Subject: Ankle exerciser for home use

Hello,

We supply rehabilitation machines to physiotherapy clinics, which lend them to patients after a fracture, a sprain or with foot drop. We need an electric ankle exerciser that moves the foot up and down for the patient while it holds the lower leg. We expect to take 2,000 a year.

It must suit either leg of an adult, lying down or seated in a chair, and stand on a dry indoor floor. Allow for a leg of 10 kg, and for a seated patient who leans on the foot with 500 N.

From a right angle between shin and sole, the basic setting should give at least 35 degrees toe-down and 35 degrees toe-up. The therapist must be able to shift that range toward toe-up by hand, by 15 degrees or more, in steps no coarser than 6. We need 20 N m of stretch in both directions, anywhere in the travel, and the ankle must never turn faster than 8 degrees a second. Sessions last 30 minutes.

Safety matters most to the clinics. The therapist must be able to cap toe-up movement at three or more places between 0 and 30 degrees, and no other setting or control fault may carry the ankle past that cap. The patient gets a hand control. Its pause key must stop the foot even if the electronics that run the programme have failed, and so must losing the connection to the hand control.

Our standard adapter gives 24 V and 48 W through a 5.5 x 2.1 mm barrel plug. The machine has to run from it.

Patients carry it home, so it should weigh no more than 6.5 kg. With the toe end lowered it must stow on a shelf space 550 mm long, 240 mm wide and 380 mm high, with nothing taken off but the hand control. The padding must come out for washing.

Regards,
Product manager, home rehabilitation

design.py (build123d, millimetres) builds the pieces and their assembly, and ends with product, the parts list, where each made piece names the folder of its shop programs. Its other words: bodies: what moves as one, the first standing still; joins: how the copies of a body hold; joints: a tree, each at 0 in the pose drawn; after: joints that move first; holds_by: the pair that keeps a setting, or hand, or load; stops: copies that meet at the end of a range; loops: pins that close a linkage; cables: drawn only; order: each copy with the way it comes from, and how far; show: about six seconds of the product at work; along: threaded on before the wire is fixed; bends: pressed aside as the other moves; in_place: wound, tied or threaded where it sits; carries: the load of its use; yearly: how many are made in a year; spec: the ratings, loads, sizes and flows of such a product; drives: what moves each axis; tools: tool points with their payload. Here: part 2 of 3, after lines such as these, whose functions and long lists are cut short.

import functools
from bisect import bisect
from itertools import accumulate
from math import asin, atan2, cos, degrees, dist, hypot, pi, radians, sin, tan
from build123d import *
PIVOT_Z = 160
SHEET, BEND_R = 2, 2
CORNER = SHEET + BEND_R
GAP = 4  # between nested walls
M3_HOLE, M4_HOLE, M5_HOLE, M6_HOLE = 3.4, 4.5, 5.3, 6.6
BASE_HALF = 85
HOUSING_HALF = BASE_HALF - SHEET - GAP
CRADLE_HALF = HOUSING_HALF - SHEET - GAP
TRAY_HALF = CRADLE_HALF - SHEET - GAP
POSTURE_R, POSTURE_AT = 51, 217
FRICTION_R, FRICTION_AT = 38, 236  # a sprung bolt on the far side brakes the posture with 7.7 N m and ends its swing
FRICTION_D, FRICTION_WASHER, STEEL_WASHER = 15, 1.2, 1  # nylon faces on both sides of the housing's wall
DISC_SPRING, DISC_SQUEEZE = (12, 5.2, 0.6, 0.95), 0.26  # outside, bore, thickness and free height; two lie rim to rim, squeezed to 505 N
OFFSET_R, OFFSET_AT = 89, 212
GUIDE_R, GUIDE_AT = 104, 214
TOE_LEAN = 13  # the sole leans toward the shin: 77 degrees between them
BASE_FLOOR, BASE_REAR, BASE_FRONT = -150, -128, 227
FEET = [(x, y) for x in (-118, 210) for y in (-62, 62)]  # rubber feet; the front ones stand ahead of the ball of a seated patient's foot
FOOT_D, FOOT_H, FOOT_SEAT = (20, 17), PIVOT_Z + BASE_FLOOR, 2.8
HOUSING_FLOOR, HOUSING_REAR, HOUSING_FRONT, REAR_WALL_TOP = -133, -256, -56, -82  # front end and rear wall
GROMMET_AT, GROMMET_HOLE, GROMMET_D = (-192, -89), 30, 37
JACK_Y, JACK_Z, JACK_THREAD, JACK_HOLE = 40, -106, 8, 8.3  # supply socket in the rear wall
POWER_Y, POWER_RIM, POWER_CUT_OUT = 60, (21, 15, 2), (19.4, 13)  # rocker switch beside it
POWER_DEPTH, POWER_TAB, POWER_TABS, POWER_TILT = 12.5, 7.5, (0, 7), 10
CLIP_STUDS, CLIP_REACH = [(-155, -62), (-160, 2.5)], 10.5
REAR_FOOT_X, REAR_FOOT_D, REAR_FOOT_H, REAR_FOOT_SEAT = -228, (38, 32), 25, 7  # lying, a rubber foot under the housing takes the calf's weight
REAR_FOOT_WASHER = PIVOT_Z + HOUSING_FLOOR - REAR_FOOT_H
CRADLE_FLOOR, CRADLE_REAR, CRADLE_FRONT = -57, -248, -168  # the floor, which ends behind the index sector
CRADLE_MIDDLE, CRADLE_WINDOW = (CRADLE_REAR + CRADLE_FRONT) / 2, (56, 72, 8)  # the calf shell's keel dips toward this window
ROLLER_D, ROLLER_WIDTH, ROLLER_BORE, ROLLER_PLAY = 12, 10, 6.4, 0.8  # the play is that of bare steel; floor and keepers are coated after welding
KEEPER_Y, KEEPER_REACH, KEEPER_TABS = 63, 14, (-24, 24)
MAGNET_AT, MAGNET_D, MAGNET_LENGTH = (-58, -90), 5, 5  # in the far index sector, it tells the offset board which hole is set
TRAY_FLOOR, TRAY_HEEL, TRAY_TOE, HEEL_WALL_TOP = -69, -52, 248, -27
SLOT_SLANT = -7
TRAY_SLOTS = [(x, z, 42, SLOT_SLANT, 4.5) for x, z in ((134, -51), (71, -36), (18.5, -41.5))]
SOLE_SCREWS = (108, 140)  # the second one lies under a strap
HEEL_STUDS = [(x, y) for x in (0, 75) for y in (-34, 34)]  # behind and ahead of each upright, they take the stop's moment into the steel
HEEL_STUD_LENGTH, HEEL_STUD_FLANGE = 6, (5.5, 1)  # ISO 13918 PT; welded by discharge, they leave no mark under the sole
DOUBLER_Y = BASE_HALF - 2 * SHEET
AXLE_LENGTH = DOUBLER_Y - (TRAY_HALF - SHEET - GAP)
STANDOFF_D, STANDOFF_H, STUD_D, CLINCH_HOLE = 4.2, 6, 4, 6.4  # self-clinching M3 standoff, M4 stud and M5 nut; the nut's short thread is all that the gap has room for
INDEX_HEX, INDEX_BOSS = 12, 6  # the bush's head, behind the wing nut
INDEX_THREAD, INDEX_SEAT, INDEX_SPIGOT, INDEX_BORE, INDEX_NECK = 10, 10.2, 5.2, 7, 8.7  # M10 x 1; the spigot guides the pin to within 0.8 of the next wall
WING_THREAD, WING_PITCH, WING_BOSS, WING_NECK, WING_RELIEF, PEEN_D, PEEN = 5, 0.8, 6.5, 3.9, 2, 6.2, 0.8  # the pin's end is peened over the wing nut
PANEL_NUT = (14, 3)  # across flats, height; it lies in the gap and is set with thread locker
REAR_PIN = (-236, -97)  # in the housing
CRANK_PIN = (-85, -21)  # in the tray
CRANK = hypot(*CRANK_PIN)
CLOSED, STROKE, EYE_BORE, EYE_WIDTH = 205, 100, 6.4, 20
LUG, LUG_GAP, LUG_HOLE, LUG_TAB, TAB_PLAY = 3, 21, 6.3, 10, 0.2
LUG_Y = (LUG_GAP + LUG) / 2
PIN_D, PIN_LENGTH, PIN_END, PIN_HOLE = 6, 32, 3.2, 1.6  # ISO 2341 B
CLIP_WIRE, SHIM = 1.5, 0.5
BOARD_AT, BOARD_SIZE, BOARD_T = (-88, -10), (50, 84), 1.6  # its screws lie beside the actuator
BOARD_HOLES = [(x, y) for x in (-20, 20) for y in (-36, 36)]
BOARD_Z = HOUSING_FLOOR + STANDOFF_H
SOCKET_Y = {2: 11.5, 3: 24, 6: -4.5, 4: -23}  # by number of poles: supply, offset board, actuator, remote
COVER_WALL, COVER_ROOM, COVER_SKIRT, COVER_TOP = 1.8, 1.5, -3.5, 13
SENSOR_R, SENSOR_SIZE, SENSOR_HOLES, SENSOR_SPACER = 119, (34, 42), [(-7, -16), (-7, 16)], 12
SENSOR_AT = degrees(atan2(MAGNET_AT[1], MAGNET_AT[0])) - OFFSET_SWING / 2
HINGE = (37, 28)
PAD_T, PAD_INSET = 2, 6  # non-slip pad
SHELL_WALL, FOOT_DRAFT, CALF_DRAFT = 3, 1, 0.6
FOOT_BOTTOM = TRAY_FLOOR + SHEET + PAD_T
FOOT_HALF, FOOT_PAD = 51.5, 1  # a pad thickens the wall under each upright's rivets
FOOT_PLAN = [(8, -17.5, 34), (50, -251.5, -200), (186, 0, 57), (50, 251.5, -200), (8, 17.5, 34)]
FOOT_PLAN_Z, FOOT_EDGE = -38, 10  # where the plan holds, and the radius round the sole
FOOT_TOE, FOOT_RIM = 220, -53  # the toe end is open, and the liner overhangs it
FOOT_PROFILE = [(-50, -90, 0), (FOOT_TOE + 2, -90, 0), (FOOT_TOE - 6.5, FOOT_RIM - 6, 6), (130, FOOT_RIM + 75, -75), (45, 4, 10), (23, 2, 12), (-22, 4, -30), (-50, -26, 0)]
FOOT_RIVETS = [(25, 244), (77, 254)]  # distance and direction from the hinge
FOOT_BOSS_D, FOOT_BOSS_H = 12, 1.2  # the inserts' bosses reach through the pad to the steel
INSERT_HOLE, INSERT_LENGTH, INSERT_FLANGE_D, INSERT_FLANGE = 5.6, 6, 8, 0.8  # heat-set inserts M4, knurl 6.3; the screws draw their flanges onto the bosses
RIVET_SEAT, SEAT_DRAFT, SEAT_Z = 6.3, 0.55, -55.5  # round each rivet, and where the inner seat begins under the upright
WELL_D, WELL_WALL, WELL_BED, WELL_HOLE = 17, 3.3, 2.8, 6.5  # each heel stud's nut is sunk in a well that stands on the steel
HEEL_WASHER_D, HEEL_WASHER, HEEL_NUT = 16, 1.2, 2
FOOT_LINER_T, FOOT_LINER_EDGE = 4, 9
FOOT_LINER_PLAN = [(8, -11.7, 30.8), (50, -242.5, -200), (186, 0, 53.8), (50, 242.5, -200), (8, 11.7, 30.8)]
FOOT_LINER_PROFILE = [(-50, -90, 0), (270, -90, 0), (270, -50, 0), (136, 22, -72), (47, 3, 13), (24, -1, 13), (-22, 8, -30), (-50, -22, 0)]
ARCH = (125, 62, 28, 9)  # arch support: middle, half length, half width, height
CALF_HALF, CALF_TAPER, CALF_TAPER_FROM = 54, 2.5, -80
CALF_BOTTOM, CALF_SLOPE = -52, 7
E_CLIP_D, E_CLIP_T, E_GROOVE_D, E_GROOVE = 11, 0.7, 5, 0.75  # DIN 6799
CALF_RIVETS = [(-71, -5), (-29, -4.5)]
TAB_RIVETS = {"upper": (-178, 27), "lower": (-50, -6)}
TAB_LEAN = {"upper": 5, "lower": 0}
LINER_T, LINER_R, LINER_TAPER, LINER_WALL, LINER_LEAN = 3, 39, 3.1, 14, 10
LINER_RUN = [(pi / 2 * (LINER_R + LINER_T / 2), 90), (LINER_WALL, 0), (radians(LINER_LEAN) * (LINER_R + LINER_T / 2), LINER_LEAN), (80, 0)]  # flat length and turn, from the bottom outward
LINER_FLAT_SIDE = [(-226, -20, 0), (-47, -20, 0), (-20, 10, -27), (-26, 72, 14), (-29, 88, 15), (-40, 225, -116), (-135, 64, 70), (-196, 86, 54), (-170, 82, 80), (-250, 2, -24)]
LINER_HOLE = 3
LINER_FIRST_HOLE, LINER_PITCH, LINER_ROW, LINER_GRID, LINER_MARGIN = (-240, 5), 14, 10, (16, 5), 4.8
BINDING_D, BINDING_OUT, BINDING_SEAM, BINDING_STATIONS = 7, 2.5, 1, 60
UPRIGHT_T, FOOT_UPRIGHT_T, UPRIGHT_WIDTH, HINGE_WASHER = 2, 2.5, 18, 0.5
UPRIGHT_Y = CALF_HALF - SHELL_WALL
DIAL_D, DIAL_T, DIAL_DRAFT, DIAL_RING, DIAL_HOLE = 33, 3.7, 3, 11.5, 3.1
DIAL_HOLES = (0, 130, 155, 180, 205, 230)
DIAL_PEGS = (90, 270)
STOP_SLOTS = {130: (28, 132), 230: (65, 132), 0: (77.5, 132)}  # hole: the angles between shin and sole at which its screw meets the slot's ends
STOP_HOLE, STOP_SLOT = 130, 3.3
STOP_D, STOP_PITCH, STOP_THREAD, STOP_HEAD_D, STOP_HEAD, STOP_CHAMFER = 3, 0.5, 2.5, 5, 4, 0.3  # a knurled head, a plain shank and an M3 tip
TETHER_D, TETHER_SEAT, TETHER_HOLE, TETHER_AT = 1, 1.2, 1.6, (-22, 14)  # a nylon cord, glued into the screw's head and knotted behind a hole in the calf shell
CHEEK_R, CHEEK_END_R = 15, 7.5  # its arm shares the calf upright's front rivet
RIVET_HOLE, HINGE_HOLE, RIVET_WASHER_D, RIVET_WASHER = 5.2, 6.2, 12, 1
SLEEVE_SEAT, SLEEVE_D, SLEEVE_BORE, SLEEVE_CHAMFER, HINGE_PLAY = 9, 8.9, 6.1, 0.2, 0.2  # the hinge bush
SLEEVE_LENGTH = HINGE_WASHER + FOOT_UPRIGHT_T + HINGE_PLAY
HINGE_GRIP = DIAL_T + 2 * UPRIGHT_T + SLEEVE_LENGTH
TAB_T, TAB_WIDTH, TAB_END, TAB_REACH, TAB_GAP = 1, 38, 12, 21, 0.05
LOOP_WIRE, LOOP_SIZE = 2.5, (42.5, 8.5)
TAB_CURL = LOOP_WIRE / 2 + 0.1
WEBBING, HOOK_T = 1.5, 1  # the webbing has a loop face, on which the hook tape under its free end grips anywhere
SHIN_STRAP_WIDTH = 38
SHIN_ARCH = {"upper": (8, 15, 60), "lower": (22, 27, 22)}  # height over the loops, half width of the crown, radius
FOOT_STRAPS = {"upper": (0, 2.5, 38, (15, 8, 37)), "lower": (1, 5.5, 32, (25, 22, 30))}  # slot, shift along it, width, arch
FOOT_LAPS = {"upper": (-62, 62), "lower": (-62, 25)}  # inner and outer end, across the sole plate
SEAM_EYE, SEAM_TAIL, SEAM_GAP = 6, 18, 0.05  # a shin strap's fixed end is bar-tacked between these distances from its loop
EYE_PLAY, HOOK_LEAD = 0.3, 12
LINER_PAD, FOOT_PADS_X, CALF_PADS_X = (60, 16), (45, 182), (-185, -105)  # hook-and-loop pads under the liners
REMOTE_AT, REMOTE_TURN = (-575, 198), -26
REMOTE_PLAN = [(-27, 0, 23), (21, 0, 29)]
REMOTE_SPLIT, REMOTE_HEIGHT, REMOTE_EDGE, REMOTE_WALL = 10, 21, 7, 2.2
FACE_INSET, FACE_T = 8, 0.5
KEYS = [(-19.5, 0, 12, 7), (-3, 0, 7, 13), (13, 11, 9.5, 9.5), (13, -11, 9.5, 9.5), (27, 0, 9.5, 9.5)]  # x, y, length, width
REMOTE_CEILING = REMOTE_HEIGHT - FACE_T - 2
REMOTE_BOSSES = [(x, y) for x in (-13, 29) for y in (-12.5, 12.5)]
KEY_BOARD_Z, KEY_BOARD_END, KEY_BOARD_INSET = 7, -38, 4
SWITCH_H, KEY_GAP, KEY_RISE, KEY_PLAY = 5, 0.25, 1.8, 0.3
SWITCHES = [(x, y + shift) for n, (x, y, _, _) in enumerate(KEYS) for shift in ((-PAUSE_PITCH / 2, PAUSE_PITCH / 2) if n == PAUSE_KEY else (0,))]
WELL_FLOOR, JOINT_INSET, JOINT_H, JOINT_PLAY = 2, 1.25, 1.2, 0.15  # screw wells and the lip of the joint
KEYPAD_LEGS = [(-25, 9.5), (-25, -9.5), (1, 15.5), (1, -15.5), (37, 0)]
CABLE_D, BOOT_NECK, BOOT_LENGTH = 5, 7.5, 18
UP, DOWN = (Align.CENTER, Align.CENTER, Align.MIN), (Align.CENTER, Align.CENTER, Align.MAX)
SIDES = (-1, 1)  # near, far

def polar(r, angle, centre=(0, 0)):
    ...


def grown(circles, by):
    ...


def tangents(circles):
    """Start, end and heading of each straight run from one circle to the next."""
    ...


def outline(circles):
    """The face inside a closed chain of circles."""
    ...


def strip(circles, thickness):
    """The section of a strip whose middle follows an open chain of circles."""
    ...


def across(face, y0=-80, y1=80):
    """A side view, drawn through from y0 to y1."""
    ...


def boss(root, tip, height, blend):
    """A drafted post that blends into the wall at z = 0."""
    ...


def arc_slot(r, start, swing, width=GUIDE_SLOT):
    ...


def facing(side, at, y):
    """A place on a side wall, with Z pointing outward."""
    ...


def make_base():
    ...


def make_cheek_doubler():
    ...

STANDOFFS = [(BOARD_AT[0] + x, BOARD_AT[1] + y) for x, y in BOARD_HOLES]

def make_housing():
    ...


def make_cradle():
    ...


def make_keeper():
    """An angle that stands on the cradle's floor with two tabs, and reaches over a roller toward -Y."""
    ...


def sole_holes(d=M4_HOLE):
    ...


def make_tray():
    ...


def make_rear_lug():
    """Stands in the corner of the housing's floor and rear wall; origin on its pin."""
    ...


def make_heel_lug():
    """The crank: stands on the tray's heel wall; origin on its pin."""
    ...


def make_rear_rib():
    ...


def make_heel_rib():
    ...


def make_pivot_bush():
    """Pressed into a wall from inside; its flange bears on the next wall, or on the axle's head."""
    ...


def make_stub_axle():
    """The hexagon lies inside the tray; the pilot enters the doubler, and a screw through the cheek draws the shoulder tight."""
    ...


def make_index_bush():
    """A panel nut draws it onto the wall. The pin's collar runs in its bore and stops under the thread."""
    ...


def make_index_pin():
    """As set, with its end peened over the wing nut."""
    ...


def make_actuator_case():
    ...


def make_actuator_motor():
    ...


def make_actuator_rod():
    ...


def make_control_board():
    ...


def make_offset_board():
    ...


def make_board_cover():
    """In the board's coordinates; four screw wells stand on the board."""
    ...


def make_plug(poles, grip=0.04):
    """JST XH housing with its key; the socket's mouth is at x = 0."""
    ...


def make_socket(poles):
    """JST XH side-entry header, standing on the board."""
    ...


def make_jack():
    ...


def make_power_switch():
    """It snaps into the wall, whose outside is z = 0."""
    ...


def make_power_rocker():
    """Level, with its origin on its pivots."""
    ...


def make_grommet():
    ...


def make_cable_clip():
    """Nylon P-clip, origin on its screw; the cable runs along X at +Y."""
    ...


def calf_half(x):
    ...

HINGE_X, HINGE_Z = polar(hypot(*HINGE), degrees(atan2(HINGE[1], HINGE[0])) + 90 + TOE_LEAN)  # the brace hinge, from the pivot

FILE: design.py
def liner_fold(s):
    """Where the line s of the liner's flat half lies once it is wrapped."""
    place, s = Pos(0, min(s, 0), 0), max(s, 0)
    for length, angle in LINER_RUN:
        step, s = min(s, length), max(s - length, 0)
        place *= Pos(0, 0, LINER_R + LINER_T) * Rot(angle * step / length, 0, 0) * Pos(0, 0, -LINER_R - LINER_T) if angle else Pos(0, step, 0)
    return place


LINER_HALF = Rot(0, 0, -LINER_TAPER)
LINER_MARKS = list(accumulate((length for length, _ in LINER_RUN), initial=0))


@functools.cache
def liner_flat():
    """One half of the calf liner as it is cut, with staggered air holes along its top."""
    field, (x, y), (columns, rows) = outline(LINER_FLAT_SIDE).face(), LINER_FIRST_HOLE, LINER_GRID
    spots = [(x + (k + row % 2 / 2) * LINER_PITCH, LINER_MARKS[3] + y + row * LINER_ROW) for row in range(rows) for k in range(columns)]
    with BuildSketch() as flat:
        add(field)
        with Locations(*(spot for spot in spots if field.is_inside((*spot, 0)) and field.outer_wire().distance_to((*spot, 0)) > LINER_MARGIN)):
            Circle(LINER_HOLE / 2, mode=Mode.SUBTRACT)
    return flat.sketch


def make_calf_liner():
    flat = liner_flat().face()
    with BuildPart() as half:
        for start, end, angle in zip([-30, *LINER_MARKS], LINER_MARKS, [0, *(angle for _, angle in LINER_RUN)]):
            if angle:
                count = angle // 8 + 2
                for s in (start + (end - start) * k / count for k in range(count + 1)):
                    chord = flat.intersect(Edge.make_line((-300, s), (0, s))).edge()
                    with BuildSketch(Plane(liner_fold(s) * Plane.XZ.location)):
                        with Locations((chord.center().X, LINER_T / 2)):
                            Rectangle(chord.length, LINER_T)
                loft()
            else:
                with BuildSketch(Plane(liner_fold(start) * Pos(0, -start))):
                    add(flat)
                    with Locations((0, (start + end) / 2)):
                        Rectangle(600, end - start, mode=Mode.INTERSECT)
                extrude(amount=LINER_T)
    with BuildPart() as liner:
        add(half.part.moved(LINER_HALF))
        split(bisect_by=Plane.XZ, keep=Keep.BOTTOM)
        mirror(about=Plane.XZ)
    return liner.part


def binding(points):
    """Rolled tape round a liner's edge; points run along the far half, and the tape runs from the first to its mirror image."""
    far = [Vector(x, max(y, BINDING_SEAM / 2), z) for x, y, z in points[:-1]]
    ring = [*far, Vector(points[-1][0], 0, points[-1][2]), *(Vector(p.X, -p.Y, p.Z) for p in reversed(far))]
    path = Edge.make_spline(ring)
    with BuildPart() as tape:
        seam = Vector(0, 0, -1)
        for share in (k / BINDING_STATIONS for k in range(BINDING_STATIONS + 1)):
            along = path % share
            seam -= along * seam.dot(along)
            with BuildSketch(Plane(path @ share, x_dir=seam, z_dir=along)):
                Circle(BINDING_D / 2)
        loft(clean=False)
    return tape.part


def spaced(points, step):
    run = list(accumulate((dist(a, b) for a, b in zip(points, points[1:])), initial=0))
    count = round(run[-1] / step)
    return [points[min(bisect(run, run[-1] * k / count), len(points)) - 1] for k in range(count + 1)]


def make_calf_binding():
    chain = grown(LINER_FLAT_SIDE[2:], BINDING_OUT)
    edge = outline([(LINER_FLAT_SIDE[0][0] - BINDING_OUT, -20, 0), (LINER_FLAT_SIDE[1][0] + BINDING_OUT, -20, 0), *chain]).wire()
    flat = [edge @ (k / 1500) for k in range(1500)]
    first = min(range(1500), key=lambda k: flat[k].Y)
    points = [tuple((LINER_HALF * liner_fold(p.Y) * Pos(p.X, 0, LINER_T / 2)).position) for p in flat[first:] + flat[:first]]
    return binding(spaced([p for p in points if p[1] > 0.1], 9))


@functools.cache
def tub(plan, inset, bottom, edge, top=45):
    """A drafted body over a foot's outline, with a rounded lower edge."""
    lean = tan(radians(FOOT_DRAFT))
    with BuildPart() as body:
        for z in (bottom, top):
            with BuildSketch(Plane.XY.offset(z)):
                add(outline(grown(plan, (z - FOOT_PLAN_Z) * lean - inset)))
        loft(ruled=True)
        fillet(body.edges().group_by(Axis.Z)[0], edge)
    return body.part


FOOT_RIVETS_AT = [polar(*rivet, HINGE) for rivet in FOOT_RIVETS]


def foot_rivet_pad():
    """Flat seat for the far upright's rivets."""
    return across(outline([(*at, RIVET_SEAT) for at in FOOT_RIVETS_AT]), FOOT_HALF - 1, FOOT_HALF + FOOT_PAD)


def foot_rivet_holes():
    with BuildPart() as holes:
        with Locations(*(facing(1, at, FOOT_HALF + FOOT_PAD) for at in FOOT_RIVETS_AT)):
            Cylinder(RIVET_HOLE / 2, FOOT_PAD + SHELL_WALL, align=DOWN)
    return holes.part


def foot_bosses(play=0, height=FOOT_BOSS_H):
    with BuildPart() as bosses:
        with Locations(*((x, 0, FOOT_BOTTOM + SHELL_WALL) for x in SOLE_SCREWS)):
            add(boss(FOOT_BOSS_D / 2 + 0.1 + play, FOOT_BOSS_D / 2 + play, height + play, 0.8))
    return bosses.part


def foot_stubs():
    """The lower ends of the bosses and wells, which stand on the tray."""
    with BuildPart() as stubs:
        with Locations(*((x, 0, FOOT_BOTTOM) for x in SOLE_SCREWS)):
            add(boss(FOOT_BOSS_D / 2 + 0.1, FOOT_BOSS_D / 2, PAD_T, 0.5), rotation=(180, 0, 0))
        with Locations(*((x, y, FOOT_BOTTOM - PAD_T) for x, y in HEEL_STUDS)):
            Cone(WELL_D / 2 + WELL_WALL, WELL_D / 2 + WELL_WALL + 0.2, PAD_T + SHELL_WALL, align=UP)
    return stubs.part


def foot_wells():
    with BuildPart() as wells:
        with Locations(*((x, y, FOOT_BOTTOM - PAD_T + WELL_BED) for x, y in HEEL_STUDS)):
            Cone(WELL_D / 2, WELL_D / 2 + 0.2, 2 * SHELL_WALL, align=UP)
        fillet(wells.edges().group_by(Axis.Z)[0], 0.5)
    return wells.part


def foot_holes():
    """For the inserts and the heel studs."""
    with BuildPart() as holes:
        with Locations(*((x, 0, FOOT_BOTTOM - PAD_T) for x in SOLE_SCREWS)):
            Cylinder(INSERT_HOLE / 2, PAD_T + SHELL_WALL + FOOT_BOSS_H, align=UP)
        with Locations(*((x, y, FOOT_BOTTOM - PAD_T) for x, y in HEEL_STUDS)):
            Cylinder(WELL_HOLE / 2, WELL_BED, align=UP)
    return holes.part


def foot_tub(inset):
    return tub(tuple(FOOT_PLAN), inset, FOOT_BOTTOM + inset, FOOT_EDGE - inset)


@functools.cache
def foot_room():
    """The hollow of the foot shell, with a seat for each upright that has the least draft."""
    (front, _), (rear, _) = FOOT_RIVETS_AT
    with BuildPart() as room:
        add(foot_tub(SHELL_WALL))
        for y, mode in ((FOOT_HALF, Mode.SUBTRACT), (FOOT_HALF - 2 * SHELL_WALL, Mode.ADD)):
            with Locations(*(Location(((front + rear) / 2, side * y, SEAT_Z), (-side * SEAT_DRAFT, 0, 0)) for side in SIDES)):
                Box(front - rear + UPRIGHT_WIDTH + 1, 2 * SHELL_WALL, 110, align=UP, mode=mode)
    return room.part


def foot_side():
    with BuildSketch() as side:
        add(outline(FOOT_PROFILE))
        with Locations(HINGE):
            Circle(DIAL_D / 2 + 1, mode=Mode.SUBTRACT)
    return side.sketch


@functools.cache
def make_foot_shell():
    with BuildPart() as shell:
        add(foot_tub(0))
        add(foot_room(), mode=Mode.SUBTRACT)
        add(across(foot_side()), mode=Mode.INTERSECT)
        add([foot_bosses(), foot_stubs(), foot_rivet_pad(), foot_rivet_pad().mirror(Plane.XZ)])
        add([foot_wells(), foot_holes(), foot_rivet_holes(), foot_rivet_holes().mirror(Plane.XZ)], mode=Mode.SUBTRACT)
    return shell.part


def foot_liner_body():
    return tub(tuple(FOOT_LINER_PLAN), 0, FOOT_BOTTOM + SHELL_WALL, FOOT_LINER_EDGE)


@functools.cache
def foot_liner_room():
    x, length, width, height = ARCH
    bed = FOOT_BOTTOM + SHELL_WALL + FOOT_LINER_T
    radius = (width ** 2 + height ** 2) / (2 * height)
    with BuildPart() as arch:
        with BuildSketch(Plane.XY.offset(bed + height - radius)):
            with Locations((x, 0)):
                Ellipse(length * radius / width, radius)
            split(bisect_by=Plane.XZ)
        revolve(axis=Axis((0, 0, bed + height - radius), (1, 0, 0)))
    with BuildPart() as room:
        add(tub(tuple(FOOT_LINER_PLAN), FOOT_LINER_T, bed, FOOT_LINER_EDGE - FOOT_LINER_T))
        add(arch.part, mode=Mode.SUBTRACT)
    return room.part


def foot_liner_pockets():
    """Room under the liner for the inserts, the heel nuts and the hook-and-loop pads."""
    with BuildPart() as pockets:
        add(foot_bosses(0.4, FOOT_BOSS_H + INSERT_FLANGE))
        with Locations(*((x, 0, FOOT_BOTTOM + SHELL_WALL + HOOK_T) for x in FOOT_PADS_X)):
            Box(*(size + 2 for size in LINER_PAD), HOOK_T + 0.5, align=DOWN)
        with Locations(*((x, y, FOOT_BOTTOM - PAD_T + HEEL_STUD_LENGTH + 0.4) for x, y in HEEL_STUDS)):
            Cone(5.2, 5, 2, align=DOWN)
    return pockets.part


@functools.cache
def make_foot_liner():
    with BuildPart() as liner:
        add(foot_liner_body())
        add(foot_liner_room(), mode=Mode.SUBTRACT)
        with Locations((FOOT_TOE, 0, FOOT_BOTTOM + SHELL_WALL + FOOT_LINER_T + 0.5)):  # no rim at the toe end, where long feet reach over it
            Box(40, 140, 120, align=(Align.MIN, Align.CENTER, Align.MIN), mode=Mode.SUBTRACT)
        add(across(outline(FOOT_LINER_PROFILE)), mode=Mode.INTERSECT)
        add(foot_liner_pockets(), mode=Mode.SUBTRACT)
    return liner.part


def make_foot_binding():
    ends = [(x, z + BINDING_OUT, 0) for x, z, _ in (FOOT_LINER_PROFILE[2], FOOT_LINER_PROFILE[-1])]
    top = outline([*FOOT_LINER_PROFILE[:2], ends[0], *grown(FOOT_LINER_PROFILE[3:-1], BINDING_OUT), ends[1]]).wire()
    heights = sorted((p.X, p.Y) for p in (top @ (k / 1500) for k in range(1500)) if p.Y > FOOT_BOTTOM and ends[1][0] + 1 < p.X < ends[0][0] - 1)
    plan = outline(grown(FOOT_LINER_PLAN, -FOOT_LINER_T / 2)).wire()
    half = sorted((p for p in (plan @ (k / 1500) for k in range(1500)) if p.Y > 0.1 and p.X < FOOT_TOE), key=lambda p: atan2(p.Y, p.X - ARCH[0]))
    return binding(spaced([(p.X, p.Y, heights[bisect(heights, (p.X, 0))][1]) for p in half], 9))


def upright(neck, end, rivets, bore, thickness):
    """Flat bar with a round head, from its width at the neck to the rivet at its end; origin on the hinge."""
    with BuildPart() as bar:
        with BuildSketch():
            Circle(DIAL_D / 2)
            add(outline([(0, 0, neck / 2), (*end, UPRIGHT_WIDTH / 2)]))
            Circle(bore / 2, mode=Mode.SUBTRACT)
            with Locations(*rivets):
                Circle(RIVET_HOLE / 2, mode=Mode.SUBTRACT)
        extrude(amount=thickness)
    return bar.part


def make_calf_upright(holes=DIAL_HOLES):
    with BuildPart() as bar:
        add(upright(UPRIGHT_WIDTH, CALF_RIVETS[0], [*CALF_RIVETS, TAB_RIVETS["lower"]], HINGE_HOLE, UPRIGHT_T))
        with Locations(*(polar(DIAL_RING, at) for at in holes + DIAL_PEGS)):
            Hole(DIAL_HOLE / 2)
    return bar.part


def make_foot_upright(stock=0):
    """It turns on the hinge bush, and the ends of its slots meet the stop screw."""
    rivets, play = [polar(*rivet) for rivet in FOOT_RIVETS], degrees((STOP_SLOT - STOP_D) / 2 / DIAL_RING)
    with BuildPart() as bar:
        add(upright(DIAL_D, rivets[-1], rivets, SLEEVE_SEAT - stock, FOOT_UPRIGHT_T))
        with BuildSketch():
            for hole, (least, most) in STOP_SLOTS.items():
                add(arc_slot(DIAL_RING, hole - 180 + least + play, most - least - 2 * play, STOP_SLOT))
        extrude(amount=FOOT_UPRIGHT_T, mode=Mode.SUBTRACT)
    return bar.part


def make_hinge_cheek(holes=DIAL_HOLES):
    """The calf upright's partner inside the foot upright, with a tapped hole behind each hole of the dial."""
    with BuildPart() as cheek:
        with BuildSketch():
            add(outline([(0, 0, CHEEK_R), (*CALF_RIVETS[1], CHEEK_END_R)]))
            Circle(HINGE_HOLE / 2, mode=Mode.SUBTRACT)
            with Locations(CALF_RIVETS[1]):
                Circle(RIVET_HOLE / 2, mode=Mode.SUBTRACT)
        extrude(amount=UPRIGHT_T)
        for at in holes:
            with Locations(polar(DIAL_RING, at)):
                Hole(STOP_D / 2)
    return cheek.part


def make_hinge_bush():
    """A rivet clamps it between calf upright and cheek, and its length leaves the foot upright free. A second one spaces the cheek's arm."""
    with BuildPart() as bush:
        Cylinder(SLEEVE_D / 2, SLEEVE_LENGTH, align=UP)
        chamfer(bush.edges().group_by(Axis.Z)[-1], SLEEVE_CHAMFER)
        Hole(SLEEVE_BORE / 2)
    return bush.part


def make_stop_screw():
    """Its head seats on the dial, and its tip ends flush with the cheek."""
    with BuildPart() as screw:
        Cylinder(STOP_HEAD_D / 2, STOP_HEAD, align=UP)
        Cylinder(STOP_D / 2, HINGE_GRIP, align=DOWN)
        chamfer(screw.edges().group_by(Axis.Z)[0], STOP_CHAMFER)
        with Locations((0, 0, STOP_HEAD)):
            Cylinder(TETHER_SEAT / 2, 3, align=DOWN, mode=Mode.SUBTRACT)
    return screw.part


def dial_casting():
    """Two pegs keep it from turning."""
    lean = tan(radians(DIAL_DRAFT))
    with BuildPart() as dial:
        with BuildSketch():
            Circle(DIAL_D / 2)
        extrude(amount=DIAL_T, taper=DIAL_DRAFT)
        fillet(dial.edges().group_by(Axis.Z)[-1], 1.5)
        Cone(HINGE_HOLE / 2, HINGE_HOLE / 2 + DIAL_T * lean, DIAL_T, align=UP, mode=Mode.SUBTRACT)
        with Locations(*(polar(DIAL_RING, at) for at in DIAL_PEGS)):
            Cone(DIAL_HOLE / 2 - 0.2, DIAL_HOLE / 2 - 0.1, UPRIGHT_T - 0.3, align=DOWN)
    return dial.part


def make_dial():
    """Cap of the hinge, whose ring of holes leads the stop screw in."""
    with BuildPart() as dial:
        add(dial_casting())
        with Locations(*(polar(DIAL_RING, at) for at in DIAL_HOLES)):
            Hole(DIAL_HOLE / 2)
    return dial.part


TAB_FOLD = [(-TAB_END, TAB_T / 2, 0), (TAB_REACH, TAB_T + TAB_CURL, TAB_CURL + TAB_T / 2), (TAB_REACH - 7.5, 1.5 * TAB_T + TAB_GAP + 3, -3), (-TAB_END, 1.5 * TAB_T + TAB_GAP, 0)]
TAB_OUTLINE = [(0, 0, TAB_END), (TAB_WIDTH / 2, TAB_REACH - 7.5, 0), (TAB_WIDTH / 2, 2 * TAB_REACH, 0), (-TAB_WIDTH / 2, 2 * TAB_REACH, 0), (-TAB_WIDTH / 2, TAB_REACH - 7.5, 0)]


def make_strap_tab():
    """A strip doubled round the wire loop; origin on its rivet, Y toward the loop, Z off the shell."""
    with BuildPart() as tab:
        with BuildSketch(Plane.YZ):
            add(strip(TAB_FOLD, TAB_T))
        extrude(amount=TAB_WIDTH, both=True)
        with BuildSketch():
            add(outline(TAB_OUTLINE))
            Circle(RIVET_HOLE / 2, mode=Mode.SUBTRACT)
        extrude(amount=10, both=True, mode=Mode.INTERSECT)
    return tab.part


def make_wire_loop():
    with BuildPart() as loop:
        with BuildSketch(mode=Mode.PRIVATE) as centre:
            with Locations((0, LOOP_SIZE[1] / 2)):
                RectangleRounded(*LOOP_SIZE, 2)
        with BuildSketch(Plane.YZ):
            Circle(LOOP_WIRE / 2)
        sweep(path=centre.wire())
    return loop.part


def on_calf_wall(side, x, z, lean=0):
    """A place on the calf shell's outside: Y up, Z outward."""
    slant = radians(CALF_TAPER) * (x < CALF_TAPER_FROM)
    return Plane((x, side * calf_half(x), z), x_dir=(-side * cos(slant), sin(slant), 0), z_dir=(sin(slant), side * cos(slant), 0)).location * Rot(0, 0, side * lean)


def tab_place(which, side):
    return on_calf_wall(side, *TAB_RIVETS[which], TAB_LEAN[which])


LOOP_IN_TAB = Pos(0, TAB_REACH, TAB_T + TAB_CURL)


def loop_bar(which):
    """Middle of the far loop's free bar."""
    return (tab_place(which, 1) * LOOP_IN_TAB * Pos(0, LOOP_SIZE[1])).position


def shin_strap_path(which):
    """Sewn round the far loop, over the shin, through the near loop and back onto itself."""
    bar, (height, crown, radius), wrap, layer = loop_bar(which).Y, SHIN_ARCH[which], (LOOP_WIRE + WEBBING) / 2 + EYE_PLAY, WEBBING + HOOK_T
    inner = [(bar, 0, -wrap), (crown, height - radius, radius), (-crown, height - radius, radius), (-bar, 0, -wrap)]
    leave, _, heading = tangents(inner)[0]
    tail = [(*polar(WEBBING + SEAM_GAP + r, heading - 90, polar(along, heading, leave)), r) for along, r in ((SEAM_TAIL, 0), (SEAM_EYE, 3))]
    return [*tail, *inner, (-crown, height - radius, -radius - layer), (crown, height + layer, 0)]


def shin_hook_path(which):
    """Under the strap's free end, from ahead of its last bend."""
    path, under = shin_strap_path(which), (WEBBING + HOOK_T) / 2
    (_, shoulder, heading), (y, z, _) = tangents(path)[-2], path[-1]
    return [(*polar(under, heading - 90, polar(-HOOK_LEAD, heading, shoulder)), 0), *grown(path[-2:-1], under), (y, z - under, 0)]


def shin_strap_place(which):
    return Location((loop_bar(which).X, 0, loop_bar(which).Z), (0, TAB_LEAN[which], 0))


def foot_strap_place(which):
    slot, shift, _, _ = FOOT_STRAPS[which]
    x, z = polar(shift, SLOT_SLANT, TRAY_SLOTS[slot][:2])
    return Pos(x, 0, z) * Rot(0, -SLOT_SLANT, 0)


def foot_strap_path(which):
    """Round the sole plate, in through both slots and over the foot; the ends lap under the sole."""
    _, _, width, (y, z, radius) = FOOT_STRAPS[which]
    sole = (TRAY_FLOOR - foot_strap_place(which).position.Z + width / 2 * sin(radians(SLOT_SLANT))) / cos(radians(SLOT_SLANT)) - WEBBING / 2
    lap, corner, tight, (inner, outer) = sole - WEBBING - HOOK_T, CORNER + WEBBING / 2, 1.5 * WEBBING, FOOT_LAPS[which]
    far = [(TRAY_HALF + WEBBING / 2 - tight, -tight, tight), (TRAY_HALF - CORNER, 3, -3), (y, z, radius)]
    return [(inner, sole, 0), (TRAY_HALF - CORNER, sole + corner, corner), *far, *((-y, z, r) for y, z, r in reversed(far)), (CORNER - TRAY_HALF, lap + corner, corner), (outer, lap, 0)]


def foot_hook_path(which):
    """Between the lapped ends."""
    (inner, sole, _), *_, (outer, lap, _) = foot_strap_path(which)
    return [(y, (sole + lap) / 2, 0) for y in (inner, outer)]


def strap(path, width, thickness=WEBBING):
    with BuildPart() as webbing:
        with BuildSketch(Plane.YZ):
            add(strip(path, thickness))
        extrude(amount=width / 2, both=True)
    return webbing.part


def make_upper_shin_strap():
    return strap(shin_strap_path("upper"), SHIN_STRAP_WIDTH)


def make_lower_shin_strap():
    return strap(shin_strap_path("lower"), SHIN_STRAP_WIDTH)


def make_upper_foot_strap():
    return strap(foot_strap_path("upper"), FOOT_STRAPS["upper"][2])


def make_lower_foot_strap():
    return strap(foot_strap_path("lower"), FOOT_STRAPS["lower"][2])


def make_shin_hook_tape(which):
    return strap(shin_hook_path(which), SHIN_STRAP_WIDTH, HOOK_T)


def make_foot_hook_tape(which):
    return strap(foot_hook_path(which), FOOT_STRAPS[which][2], HOOK_T)


def make_sole_pad():
    with BuildPart() as pad:
        with BuildSketch():
            add(outline(grown(FOOT_PLAN, -PAD_INSET)))
            add(sole_holes(FOOT_BOSS_D + 2), mode=Mode.SUBTRACT)
            for x, y in HEEL_STUDS:  # a notch for each well
                SlotCenterPoint((x, 1.5 * y), (x, y), WELL_D + 2 * WELL_WALL + 2, mode=Mode.SUBTRACT)
        extrude(amount=PAD_T)
    return pad.part


# ======== Remote ========

@functools.cache
def remote_half(inset, to):
    """From the joint line to the height to, with a rounded edge."""
    with BuildPart() as half:
        with BuildSketch(Plane.XY.offset(REMOTE_SPLIT)):
            add(outline(grown(REMOTE_PLAN, -inset)))
        with BuildSketch(Plane.XY.offset(to)):
            add(outline(grown(REMOTE_PLAN, -inset - abs(to - REMOTE_SPLIT) * tan(radians(2)))))
        loft(ruled=True)
        fillet(half.edges().group_by(Axis.Z)[-1 if to > REMOTE_SPLIT else 0], REMOTE_EDGE - inset)
    return half.part


def remote_step(inset, height):
    with BuildPart() as step:
        with BuildSketch(Plane.XY.offset(REMOTE_SPLIT)):
            add(outline(grown(REMOTE_PLAN, -inset)))
        extrude(amount=height)
    return step.part


REMOTE_END = REMOTE_PLAN[0][0] - REMOTE_PLAN[0][2]


def remote_cable_hole():
    with BuildPart() as hole:
        with Locations(Plane.YZ.offset(REMOTE_END - 0.5) * Pos(0, REMOTE_SPLIT)):
            Cylinder(BOOT_NECK / 2, 5, align=UP)
    return hole.part

def key_outlines(play):
    with BuildSketch() as keys:
        for x, y, length, width in KEYS:
            with Locations((x, y)):
                if length == width:
                    Circle(length / 2 + play)
                else:
                    SlotOverall(max(length, width) + 2 * play, min(length, width) + 2 * play, rotation=90 * (width > length))
    return keys.sketch


def make_remote_front():
    with BuildPart() as front:
        add(remote_half(0, REMOTE_HEIGHT))
        add([remote_half(REMOTE_WALL, REMOTE_CEILING), remote_step(JOINT_INSET - JOINT_PLAY, JOINT_H + JOINT_PLAY), remote_cable_hole()], mode=Mode.SUBTRACT)
        with BuildSketch(Plane.XY.offset(REMOTE_HEIGHT)):
            add(outline(grown(REMOTE_PLAN, -FACE_INSET)))
        extrude(amount=-FACE_T, mode=Mode.SUBTRACT)
        with BuildSketch(Plane.XY.offset(REMOTE_CEILING)):
            add(key_outlines(KEY_PLAY))
        extrude(amount=3, mode=Mode.SUBTRACT)
        with Locations(*((x, y, REMOTE_CEILING) for x, y in REMOTE_BOSSES)):
            add(boss(2.5, 2.3, REMOTE_CEILING - KEY_BOARD_Z - BOARD_T, 0.5), rotation=(180, 0, 0))
        with Locations(*((x, y, KEY_BOARD_Z + BOARD_T) for x, y in REMOTE_BOSSES)):
            Cone(0.9, 0.81, 9.5, align=UP, mode=Mode.SUBTRACT)
    return front.part


def remote_wells():
    with BuildPart() as wells:
        with Locations(*((x, y, KEY_BOARD_Z - WELL_FLOOR) for x, y in REMOTE_BOSSES)):
            Cone(2.5, 2.35, KEY_BOARD_Z - WELL_FLOOR, align=DOWN)
            Cylinder(1.25, WELL_FLOOR, align=UP)
    return wells.part


def make_remote_back():
    with BuildPart() as back:
        add([remote_half(0, 0), remote_step(JOINT_INSET, JOINT_H)])
        add([remote_half(REMOTE_WALL, REMOTE_WALL), remote_step(REMOTE_WALL, 2), remote_cable_hole()], mode=Mode.SUBTRACT)
        with Locations(*((x, y, REMOTE_WALL) for x, y in REMOTE_BOSSES)):
            add(boss(3.8, 3.65, KEY_BOARD_Z - REMOTE_WALL, 0.6))
        add(remote_wells(), mode=Mode.SUBTRACT)
    return back.part


def make_remote_face():
    with BuildPart() as face:
        with BuildSketch():
            add(outline(grown(REMOTE_PLAN, -FACE_INSET - 0.15)))
            add(key_outlines(KEY_PLAY), mode=Mode.SUBTRACT)
        extrude(amount=FACE_T)
    return face.part


KEYPAD_MAT = REMOTE_CEILING - 1.2


def make_keypad():
    """Five keys on one mat, which stands on the board and lies under the front shell."""
    board_top = KEY_BOARD_Z + BOARD_T
    with BuildPart() as keypad:
        with BuildSketch(Plane.XY.offset(REMOTE_CEILING)):
            add(key_outlines(0))
        extrude(amount=REMOTE_HEIGHT + KEY_RISE - REMOTE_CEILING)
        fillet(keypad.edges().group_by(Axis.Z)[-1], 1.2)
        with BuildSketch(Plane.XY.offset(KEYPAD_MAT)):
            add(outline(grown(REMOTE_PLAN, -FACE_INSET)))
            with Locations(*REMOTE_BOSSES):
                Circle(3.1, mode=Mode.SUBTRACT)
        extrude(amount=REMOTE_CEILING - KEYPAD_MAT)
        with Locations(*((x, y, KEYPAD_MAT) for x, y in SWITCHES)):
            Cone(1.8, 2, KEYPAD_MAT - board_top - SWITCH_H - KEY_GAP, align=DOWN)
        with Locations(*((x, y, KEYPAD_MAT) for x, y in KEYPAD_LEGS)):
            Cone(1.4, 1.8, KEYPAD_MAT - board_top, align=DOWN)
    return keypad.part


def make_key_board():
    with BuildPart() as board:
        with BuildSketch():
            add(outline(grown(REMOTE_PLAN, -KEY_BOARD_INSET)))
            with Locations((KEY_BOARD_END - 10, 0)):
                Rectangle(20, 60, mode=Mode.SUBTRACT)
            with Locations(*REMOTE_BOSSES):
                Circle(2.4 / 2, mode=Mode.SUBTRACT)
        extrude(amount=BOARD_T)
    return board.part


def make_cable_boot():
    """Bend guard, moulded onto the cable; its groove is caught between the remote's shells and takes a pull. Origin on the remote's end."""
    bore, neck = CABLE_D / 2, BOOT_NECK / 2
    with BuildPart() as boot:
        with BuildSketch():
            Polygon((-BOOT_LENGTH, bore), (4.8, bore), (4.8, 4.8), (3.2, 4.8), (3.2, neck), (0, neck), (0, 5.5), (-BOOT_LENGTH, 3.3), align=None)
        revolve(axis=Axis.X)
    return boot.part


# ======== Standard parts ========

def make_button_screw(d, length, head, height, key):
    with BuildPart() as screw:
        with BuildSketch(Plane.XZ):
            with BuildLine():
                Polyline((0.2 * head, height), (0, height), (0, -length), (0.4 * d, -length), (d / 2, 0.1 * d - length), (d / 2, 0), (head / 2, 0), (head / 2, 0.15 * height))
                RadiusArc((head / 2, 0.15 * height), (0.2 * head, height), -0.5 * head)
            make_face()
        revolve(axis=Axis.Z)
        with BuildSketch(Plane.XY.offset(height)):
            RegularPolygon(key / 2, 6, major_radius=False)
        extrude(amount=-0.6 * height, mode=Mode.SUBTRACT)
    return screw.part


def make_pan_screw(d, length, head, height):
    with BuildPart() as screw:
        Cylinder(head / 2, height, align=UP)
        fillet(screw.edges().group_by(Axis.Z)[-1], 0.5 * height)
        Cylinder(d / 2, length, align=DOWN)
        with Locations((0, 0, height)):
            for angle in (0, 90):
                Box(0.55 * head, 0.12 * head, height, rotation=(0, 0, angle), mode=Mode.SUBTRACT)
    return screw.part


def make_wing_nut():
    with BuildPart() as nut:
        Cone(5.5, 4, WING_BOSS, align=UP)
        for side in SIDES:
            with BuildSketch(Plane.XZ):
                add(outline([(side * 4, 3, 1.6), (side * 9.1, 9.1, 3.9)]))
            extrude(amount=1.15, both=True)
        Hole(WING_THREAD / 2)
    return nut.part


def make_friction_bolt():
    with BuildPart() as bolt:
        Cylinder(9 / 2, 1.5, align=UP)
        Cylinder(5 / 2, 20, align=DOWN)
        chamfer(bolt.edges().group_by(Axis.Z)[0], 0.5)
        with BuildSketch(Plane.XY.offset(1.5)):
            RegularPolygon(3 / 2, 6, major_radius=False)
        extrude(amount=-2, mode=Mode.SUBTRACT)
    return bolt.part


def make_disc_spring():
    """At its free height; it stands on its rim."""
    outside, bore, thickness, height = DISC_SPRING
    with BuildPart() as disc:
        with BuildSketch(Plane.XZ):
            Polygon((outside / 2, 0), (outside / 2, thickness), (bore / 2, height), (bore / 2, height - thickness), align=None)
        revolve(axis=Axis.Z)
    return disc.part


def make_e_clip():
    with BuildPart() as clip:
        add(make_ring(E_GROOVE_D, E_CLIP_D, E_CLIP_T))
        Box(E_CLIP_D, 0.82 * E_GROOVE_D, 2 * E_CLIP_T, align=(Align.MIN, Align.CENTER, Align.CENTER), mode=Mode.SUBTRACT)
    return clip.part


def make_magnet():
    with BuildPart() as magnet:
        Cylinder(MAGNET_D / 2, MAGNET_LENGTH, align=UP)
        chamfer(magnet.edges().filter_by(GeomType.CIRCLE), 0.2)
    return magnet.part


def make_insert():
    with BuildPart() as insert:
        Cylinder(INSERT_FLANGE_D / 2, INSERT_FLANGE, align=UP)
        Cylinder(INSERT_HOLE / 2, INSERT_LENGTH, align=DOWN)  # the knurl stands beyond this, melted into the boss
        chamfer(insert.edges().group_by(Axis.Z)[0], 0.3)
        Hole(4 / 2)
    return insert.part


def make_tape(length, width, thickness):
    with BuildPart() as tape:
        Box(length, width, thickness, align=UP)
    return tape.part


def make_ring(bore, outside, height, z=0):
    with BuildPart() as ring:
        with Locations((0, 0, z)):
            Cylinder(outside / 2, height, align=UP)
            Hole(bore / 2)
    return ring.part


def make_clinch_nut():
    with BuildPart() as nut:
        Cylinder(8.7 / 2, 2, align=UP)
        Cylinder(CLINCH_HOLE / 2, 0.9, align=DOWN)
        Hole(5 / 2)
    return nut.part


def make_nut(d, flats, height, flange=0):
    with BuildPart() as nut:
        with BuildSketch():
            RegularPolygon(flats / 2, 6, major_radius=False)
        extrude(amount=height)
        if flange:
            Cylinder(flange / 2, 0.8, align=UP)
        Hole(d / 2)
    return nut.part


def make_lock_nut():
    with BuildPart() as nut:
        add(make_nut(5, 8, 4.7))
        add(make_ring(5, 7.5, 1.5, 4.7))
        chamfer(nut.faces().sort_by(Axis.Z)[-1].outer_wire().edges(), 0.55)
    return nut.part


def make_stud():
    with BuildPart() as stud:
        Cylinder(STUD_D / 2, 10, align=UP)
        chamfer(stud.edges().group_by(Axis.Z)[-1], 0.45)
    return stud.part


def make_weld_stud():
    with BuildPart() as stud:
        Cylinder(HEEL_STUD_FLANGE[0] / 2, HEEL_STUD_FLANGE[1], align=UP)
        Cylinder(STUD_D / 2, HEEL_STUD_LENGTH, align=UP)
        chamfer(stud.edges().group_by(Axis.Z)[-1], 0.4)
    return stud.part


def make_rubber_foot(diameters, height, seat, hole, sink):
    with BuildPart() as foot:
        Cone(diameters[1] / 2, diameters[0] / 2, height, align=DOWN)
        fillet(foot.edges().group_by(Axis.Z)[0], 1.1)
        Hole(hole / 2)
        with Locations((0, 0, -seat)):
            Cylinder(sink / 2, height, align=DOWN, mode=Mode.SUBTRACT)
    return foot.part


def make_rivet(d, grip):
    """Semi-tubular rivet as set, with its oval head on z = 0."""
    with BuildPart() as rivet:
        Cylinder(0.9 * d + 0.05, 0.3 * d, align=UP)
        fillet(rivet.edges().group_by(Axis.Z)[-1], 0.25 * d)
        Cylinder(d / 2, grip, align=DOWN)
        with Locations((0, 0, -grip)):
            Cylinder(0.75 * d, 1, align=DOWN)
            Cylinder(0.35 * d, 2, mode=Mode.SUBTRACT)
    return rivet.part


def make_clevis_pin():
    with BuildPart() as pin:
        Cylinder(PIN_D / 2, PIN_LENGTH, align=DOWN)
        Cylinder(5, 2, align=UP)
        chamfer(pin.edges().group_by(Axis.Z)[0] + pin.edges().group_by(Axis.Z)[-1], 0.8)
        with Locations(Plane.YZ * Pos(0, PIN_END - PIN_LENGTH)):
            Cylinder(PIN_HOLE / 2, 2 * PIN_D, mode=Mode.SUBTRACT)
    return pin.part


def make_r_clip():
    """Its straight leg lies on X in the pin's cross hole; the eye is at -X."""
    chain = [(12, 0, 0), (-21, 5.2, -5.2), (-10, 5.2, 3.2), (0, 0, -(PIN_D + CLIP_WIRE) / 2 - 0.05), (6.5, 5.2, 3.2), (10.5, 5, 0)]
    runs = tangents(chain)
    with BuildPart() as clip:
        with BuildLine():
            Line(*runs[0][:2])
            for before, after in zip(runs, runs[1:]):
                TangentArc(before[1], after[0], tangent=polar(1, before[2]))
                Line(*after[:2])
        with BuildSketch(Plane.YZ.offset(chain[0][0])):
            Circle(CLIP_WIRE / 2)
        sweep()
    return clip.part


# ======== Where the links stand ========

def pivot_point(at, y=0):
    return [at[0], y, PIVOT_Z + at[1]]


def flat_side(at, y):
    """Stands a flat piece up in side view, from y toward the near side."""
    return Location((at[0], y, at[1]), (90, 0, 0))


CRANK_AT = polar(CRANK, degrees(atan2(CRANK_PIN[1], CRANK_PIN[0])) + 90 + TOE_LEAN)
ROD_ANGLE = degrees(atan2(CRANK_AT[1] - REAR_PIN[1], CRANK_AT[0] - REAR_PIN[0]))
ROD_OUT = dist(CRANK_AT, REAR_PIN) - CLOSED
FRAME = Pos(0, 0, PIVOT_Z)
TRAY = FRAME * Rot(0, -90 - TOE_LEAN, 0)
CALF = FRAME * Pos(HINGE_X, 0, HINGE_Z)
CALF_BED = CALF * Pos(0, 0, CALF_BOTTOM + SHELL_WALL) * Rot(0, -CALF_SLOPE, 0)
LINER = CALF_BED * Pos(0, 0, HOOK_T)
ACTUATOR = FRAME * Pos(REAR_PIN[0], 0, REAR_PIN[1]) * Rot(0, -ROD_ANGLE, 0)
BOARD = FRAME * Pos(*BOARD_AT, BOARD_Z)
REMOTE = Pos(*REMOTE_AT) * Rot(0, 0, REMOTE_TURN)
JACK = FRAME * Location((HOUSING_REAR - CORNER, JACK_Y, JACK_Z), (0, -90, 0))
POWER = FRAME * Location((HOUSING_REAR - CORNER, POWER_Y, JACK_Z), (0, -90, 0))
SENSOR = FRAME * facing(1, polar(SENSOR_R, SENSOR_AT), HOUSING_HALF - SHEET - SENSOR_SPACER - BOARD_T) * Rot(0, 0, 180 - SENSOR_AT)
SENSOR_SOCKET = SENSOR * Pos(-SENSOR_SIZE[0] / 2, 0, BOARD_T)
INDEXES = [FRAME * facing(side, polar(r, at), y) for r, at, y in ((POSTURE_R, POSTURE_AT, BASE_HALF), (OFFSET_R, OFFSET_AT, HOUSING_HALF)) for side in SIDES]
WING_TURNS = (35, -35, -85, 85)
HEEL_WELLS = [TRAY * Pos(x, y, TRAY_FLOOR + SHEET) for x, y in HEEL_STUDS]
SOCKETS = {poles: BOARD * Pos(-BOARD_SIZE[0] / 2, y, BOARD_T) for poles, y in SOCKET_Y.items()}
KEY_SOCKET = REMOTE * Pos(KEY_BOARD_END, 0, KEY_BOARD_Z + BOARD_T)
PINS = [FRAME * Pos(REAR_PIN[0], 0, REAR_PIN[1]) * Rot(0, 90, 0) * Rot(180, 0, 0), FRAME * Pos(CRANK_AT[0], 0, CRANK_AT[1]) * Rot(0, -167, 0)]
PIN_CLIP_TURN = (180, 0)
FLOOR_TOP = HOUSING_FLOOR + SHEET
REAR_FOOT = FRAME * Pos(REAR_FOOT_X, 0, HOUSING_FLOOR - REAR_FOOT_WASHER)
FRICTION = FRAME * facing(1, polar(FRICTION_R, FRICTION_AT), BASE_HALF)
DISC_STACK = 2 * (DISC_SPRING[3] - DISC_SQUEEZE)
FRICTION_INSIDE = FRICTION * Pos(0, 0, -2 * SHEET - GAP - FRICTION_WASHER)
CLIP_TURN = (0, 180)
TABS = [(which, side) for which in TAB_RIVETS for side in SIDES]
FOOT_UPRIGHT_Y = UPRIGHT_Y - UPRIGHT_T - HINGE_WASHER
CHEEK_Y = UPRIGHT_Y - UPRIGHT_T - SLEEVE_LENGTH
STRAP_AT = {"Upper shin": CALF * shin_strap_place("upper"), "Lower shin": CALF * shin_strap_place("lower"), "Upper foot": TRAY * foot_strap_place("upper"), "Lower foot": TRAY * foot_strap_place("lower")}
TAB_STACK = 2 * TAB_T + TAB_GAP
UPPER_WALL = SHELL_WALL - 0.6  # the calf shell thins toward its rim

if __name__ == "__main__":
    bush, wing, clinch, tab, loop = make_pivot_bush(), make_wing_nut(), make_clinch_nut(), make_strap_tab(), make_wire_loop()
    rear_lug, heel_lug, axle, dial = make_rear_lug(), make_heel_lug(), make_stub_axle(), make_dial()
    calf_upright, foot_upright, foot, pin, r_clip, clip = make_calf_upright(), make_foot_upright(), make_rubber_foot(FOOT_D, FOOT_H, FOOT_SEAT, 4.3, 9), make_clevis_pin(), make_r_clip(), make_cable_clip()
    pivot_screw, guide_screw, sole_screw = make_button_screw(8, 12, 14, 4.4, 5), make_button_screw(5, 10, 9.5, 2.75, 3), make_button_screw(4, 8, 7.6, 2.2, 2.5)
    foot_screw, cover_screw, remote_screw = make_pan_screw(4, 10, 8, 3.1), make_pan_screw(3, 8, 5.6, 2.4), make_pan_screw(2.2, 9.5, 4.2, 1.8)
    flange_nut, standoff, stud, insert = make_nut(4, 7, 4.6, 10), make_ring(3, STANDOFF_D, STANDOFF_H), make_stud(), make_insert()
    shell_rivet, hinge_washer = make_rivet(5, RIVET_WASHER + SHELL_WALL + UPRIGHT_T), make_ring(9.2, 18, HINGE_WASHER)
    upper_rivet, lower_rivet = make_rivet(5, UPPER_WALL + TAB_STACK + SHIM), make_rivet(5, SHELL_WALL + UPRIGHT_T + TAB_STACK)
    rivet_washer, pin_washer = make_ring(5.1, 10, SHIM), make_ring(6.1, 12, SHIM)
    hinge_rivet, hinge_bush, cheek, stop_screw = make_rivet(6, HINGE_GRIP), make_hinge_bush(), make_hinge_cheek(), make_stop_screw()
    foot_rivet, cheek_rivet = make_rivet(5, RIVET_WASHER + FOOT_PAD + SHELL_WALL + FOOT_UPRIGHT_T), make_rivet(5, RIVET_WASHER + SHELL_WALL + 2 * UPRIGHT_T + SLEEVE_LENGTH)
    index_bush, index_pin, panel_nut = make_index_bush(), make_index_pin(), make_nut(INDEX_THREAD, *PANEL_NUT)
    keeper, roller, e_clip = make_keeper(), make_ring(ROLLER_BORE, ROLLER_D, ROLLER_WIDTH), make_e_clip()
    heel_stud, heel_washer, heel_nut = make_weld_stud(), make_ring(4.3, HEEL_WASHER_D, HEEL_WASHER), make_nut(4, 7, HEEL_NUT)
    sensor_screw, sensor_spacer, sensor_nut = make_pan_screw(3, 20, 5.6, 2.4), make_ring(3.2, 6, SENSOR_SPACER), make_nut(3, 5.5, 2.4)
    doubler, shell_washer, liner_pad = make_cheek_doubler(), make_ring(M5_HOLE, RIVET_WASHER_D, RIVET_WASHER), make_tape(*LINER_PAD, HOOK_T)
    steel_washer, disc_spring = make_ring(M5_HOLE, 10, STEEL_WASHER), make_disc_spring()
    socket3, plug3, socket4, plug4 = make_socket(3), make_plug(3), make_socket(4), make_plug(4)
    assembly = Compound(children=[
        FRAME * make_base(),  # Base-1
        *[FRAME * facing(s, (0, 0), DOUBLER_Y) * doubler for s in SIDES],  # Cheek doubler
        *[FRAME * Pos(x, y, BASE_FLOOR) * foot for x, y in FEET],  # Rubber foot
        *[FRAME * Location((x, y, BASE_FLOOR - FOOT_SEAT), (180, 0, 0)) * foot_screw for x, y in FEET],  # Foot screw
        *[FRAME * Pos(x, y, BASE_FLOOR + SHEET) * flange_nut for x, y in FEET],  # Flange nut
        *[FRAME * facing(s, (0, 0), DOUBLER_Y - AXLE_LENGTH) * axle for s in SIDES],  # Stub axle
        *[FRAME * facing(s, (0, 0), BASE_HALF) * pivot_screw for s in SIDES],  # Pivot screw
        *[FRAME * facing(-s, (0, 0), SHEET - y) * bush for y in (HOUSING_HALF, CRADLE_HALF, TRAY_HALF) for s in SIDES],  # Pivot bush
        *[FRAME * facing(-s, polar(GUIDE_R, GUIDE_AT), SHEET - HOUSING_HALF) * clinch for s in SIDES],  # Clinch nut
        *[at * index_bush for at in INDEXES],  # Index bush
        *[at * Pos(0, 0, -SHEET - PANEL_NUT[1]) * panel_nut for at in INDEXES],  # Panel nut
        *[at * index_pin for at in INDEXES],  # Index pin
        *[at * Location((0, 0, INDEX_BOSS), (0, 0, angle)) * wing for at, angle in zip(INDEXES, WING_TURNS)],  # Wing nut
        *[FRAME * facing(s, polar(GUIDE_R, GUIDE_AT), HOUSING_HALF) * guide_screw for s in SIDES],  # Guide screw
        FRICTION_INSIDE * Rot(180, 0, 0) * make_friction_bolt(),  # Friction bolt-1
        FRICTION_INSIDE * make_ring(M5_HOLE, FRICTION_D, FRICTION_WASHER),  # Friction washer-1
        FRICTION * Pos(0, 0, -SHEET - GAP) * make_ring(M5_HOLE, FRICTION_D, GAP),  # Friction spacer-1
        *[FRICTION * Pos(0, 0, z) * steel_washer for z in (0, STEEL_WASHER + DISC_STACK)],  # Steel washer
        *[FRICTION * Location((0, 0, STEEL_WASHER + DISC_STACK / 2), (angle, 0, 0)) * disc_spring for angle in (180, 0)],  # Disc spring
        FRICTION * Pos(0, 0, 2 * STEEL_WASHER + DISC_STACK) * make_lock_nut(),  # Lock nut-1
        FRAME * make_housing(),  # Housing-1
        *[FRAME * flat_side(REAR_PIN, s * LUG_Y + LUG / 2) * rear_lug for s in SIDES],  # Rear lug
        FRAME * Pos(HOUSING_REAR - BEND_R, 0, REAR_WALL_TOP - SHEET) * make_rear_rib(),  # Rear rib-1
        REAR_FOOT * make_rubber_foot(REAR_FOOT_D, REAR_FOOT_H, REAR_FOOT_SEAT, 6.4, 13),  # Rear foot-1
        REAR_FOOT * make_ring(6.4, 30, REAR_FOOT_WASHER),  # Rear foot washer-1
        REAR_FOOT * Location((0, 0, -REAR_FOOT_SEAT), (180, 0, 0)) * make_pan_screw(6, 20, 12, 4.6),  # Rear foot screw-1
        FRAME * Pos(REAR_FOOT_X, 0, FLOOR_TOP) * make_nut(6, 10, 6, 14.2),  # Rear foot nut-1
        FRAME * facing(-1, GROMMET_AT, HOUSING_HALF) * make_grommet(),  # Grommet-1
        JACK * make_jack(),  # Supply socket-1
        JACK * Pos(0, 0, -SHEET - 4) * make_nut(JACK_THREAD, 13, 4),  # Socket nut-1
        POWER * make_power_switch(),  # Power switch-1
        POWER * Location((0, 0, POWER_RIM[2] / 2), (0, POWER_TILT, 0)) * make_power_rocker(),  # Power rocker-1
        SENSOR * make_offset_board(),  # Offset board-1
        *[SENSOR * Pos(x, y, BOARD_T) * sensor_spacer for x, y in SENSOR_HOLES],  # Board spacer
        *[SENSOR * Pos(x, y, BOARD_T + SENSOR_SPACER + SHEET) * sensor_screw for x, y in SENSOR_HOLES],  # Board screw
        *[SENSOR * Location((x, y, 0), (180, 0, 0)) * sensor_nut for x, y in SENSOR_HOLES],  # Board nut
        *[FRAME * Pos(x, y, HOUSING_FLOOR) * standoff for x, y in STANDOFFS],  # Standoff
        BOARD * make_control_board(),  # Control board-1
        SOCKETS[2] * make_socket(2),  # Header 2 poles-1
        *[at * socket3 for at in (SOCKETS[3], SENSOR_SOCKET)],  # Header 3 poles
        SOCKETS[6] * make_socket(6),  # Header 6 poles-1
        *[at * socket4 for at in (SOCKETS[4], KEY_SOCKET)],  # Header 4 poles
        SOCKETS[2] * make_plug(2),  # Plug 2 poles-1
        *[at * plug3 for at in (SOCKETS[3], SENSOR_SOCKET)],  # Plug 3 poles
        SOCKETS[6] * make_plug(6),  # Plug 6 poles-1
        *[at * plug4 for at in (SOCKETS[4], KEY_SOCKET)],  # Plug 4 poles
        BOARD * make_board_cover(),  # Board cover-1
        *[BOARD * Pos(x, y, BOARD_T + COVER_WALL) * cover_screw for x, y in BOARD_HOLES],  # Cover screw
        *[FRAME * Pos(x, y, HOUSING_FLOOR) * stud for x, y in CLIP_STUDS],  # Clip stud
        *[FRAME * Location((x, y, FLOOR_TOP), (0, 0, angle)) * clip for (x, y), angle in zip(CLIP_STUDS, CLIP_TURN)],  # Cable clip
        *[FRAME * Pos(x, y, FLOOR_TOP + 2.4) * flange_nut for x, y in CLIP_STUDS],  # Flange nut
        ACTUATOR * make_actuator_case(),  # Actuator case-1
        ACTUATOR * make_actuator_motor(),  # Actuator motor-1
        ACTUATOR * Pos(ROD_OUT, 0, 0) * make_actuator_rod(),  # Actuator rod-1
        *[at * facing(-1, (0, 0), LUG_GAP / 2 + LUG) * pin for at in PINS],  # Clevis pin
        *[at * facing(1, (0, 0), LUG_GAP / 2 + LUG) * pin_washer for at in PINS],  # Pin washer
        *[at * facing(-1, (0, 0), LUG_GAP / 2 + LUG + PIN_END - PIN_LENGTH) * Rot(angle, 0, 0) * r_clip for at, angle in zip(PINS, PIN_CLIP_TURN)],  # R-clip
        FRAME * make_cradle(),  # Cradle-1
        *[FRAME * Location((CRADLE_MIDDLE, s * KEEPER_Y, CRADLE_FLOOR + SHEET), (0, 0, 90 - 90 * s)) * keeper for s in SIDES],  # Keeper
        FRAME * facing(1, MAGNET_AT, CRADLE_HALF - MAGNET_LENGTH) * make_magnet(),  # Magnet-1
        TRAY * make_tray(),  # Tray-1
        *[TRAY * flat_side(CRANK_PIN, s * LUG_Y + LUG / 2) * heel_lug for s in SIDES],  # Heel lug
        TRAY * Pos(TRAY_HEEL - BEND_R, 0, HEEL_WALL_TOP - SHEET) * make_heel_rib(),  # Heel rib-1
        TRAY * Pos(0, 0, TRAY_FLOOR + SHEET) * make_sole_pad(),  # Sole pad-1
        TRAY * make_foot_shell(),  # Foot shell-1
        *[TRAY * Pos(x, 0, FOOT_BOTTOM + SHELL_WALL + FOOT_BOSS_H) * insert for x in SOLE_SCREWS],  # Insert
        *[TRAY * Location((x, 0, TRAY_FLOOR), (180, 0, 0)) * sole_screw for x in SOLE_SCREWS],  # Sole screw
        *[at * heel_stud for at in HEEL_WELLS],  # Heel stud
        *[at * Pos(0, 0, WELL_BED) * heel_washer for at in HEEL_WELLS],  # Heel washer
        *[at * Pos(0, 0, WELL_BED + HEEL_WASHER) * heel_nut for at in HEEL_WELLS],  # Heel nut
        *[TRAY * Pos(x, 0, FOOT_BOTTOM + SHELL_WALL) * liner_pad for x in FOOT_PADS_X],  # Liner pad
        TRAY * make_foot_liner(),  # Foot liner-1
        TRAY * make_foot_binding(),  # Foot binding-1
        STRAP_AT["Upper foot"] * make_upper_foot_strap(),  # Upper foot strap-1
        STRAP_AT["Lower foot"] * make_lower_foot_strap(),  # Lower foot strap-1
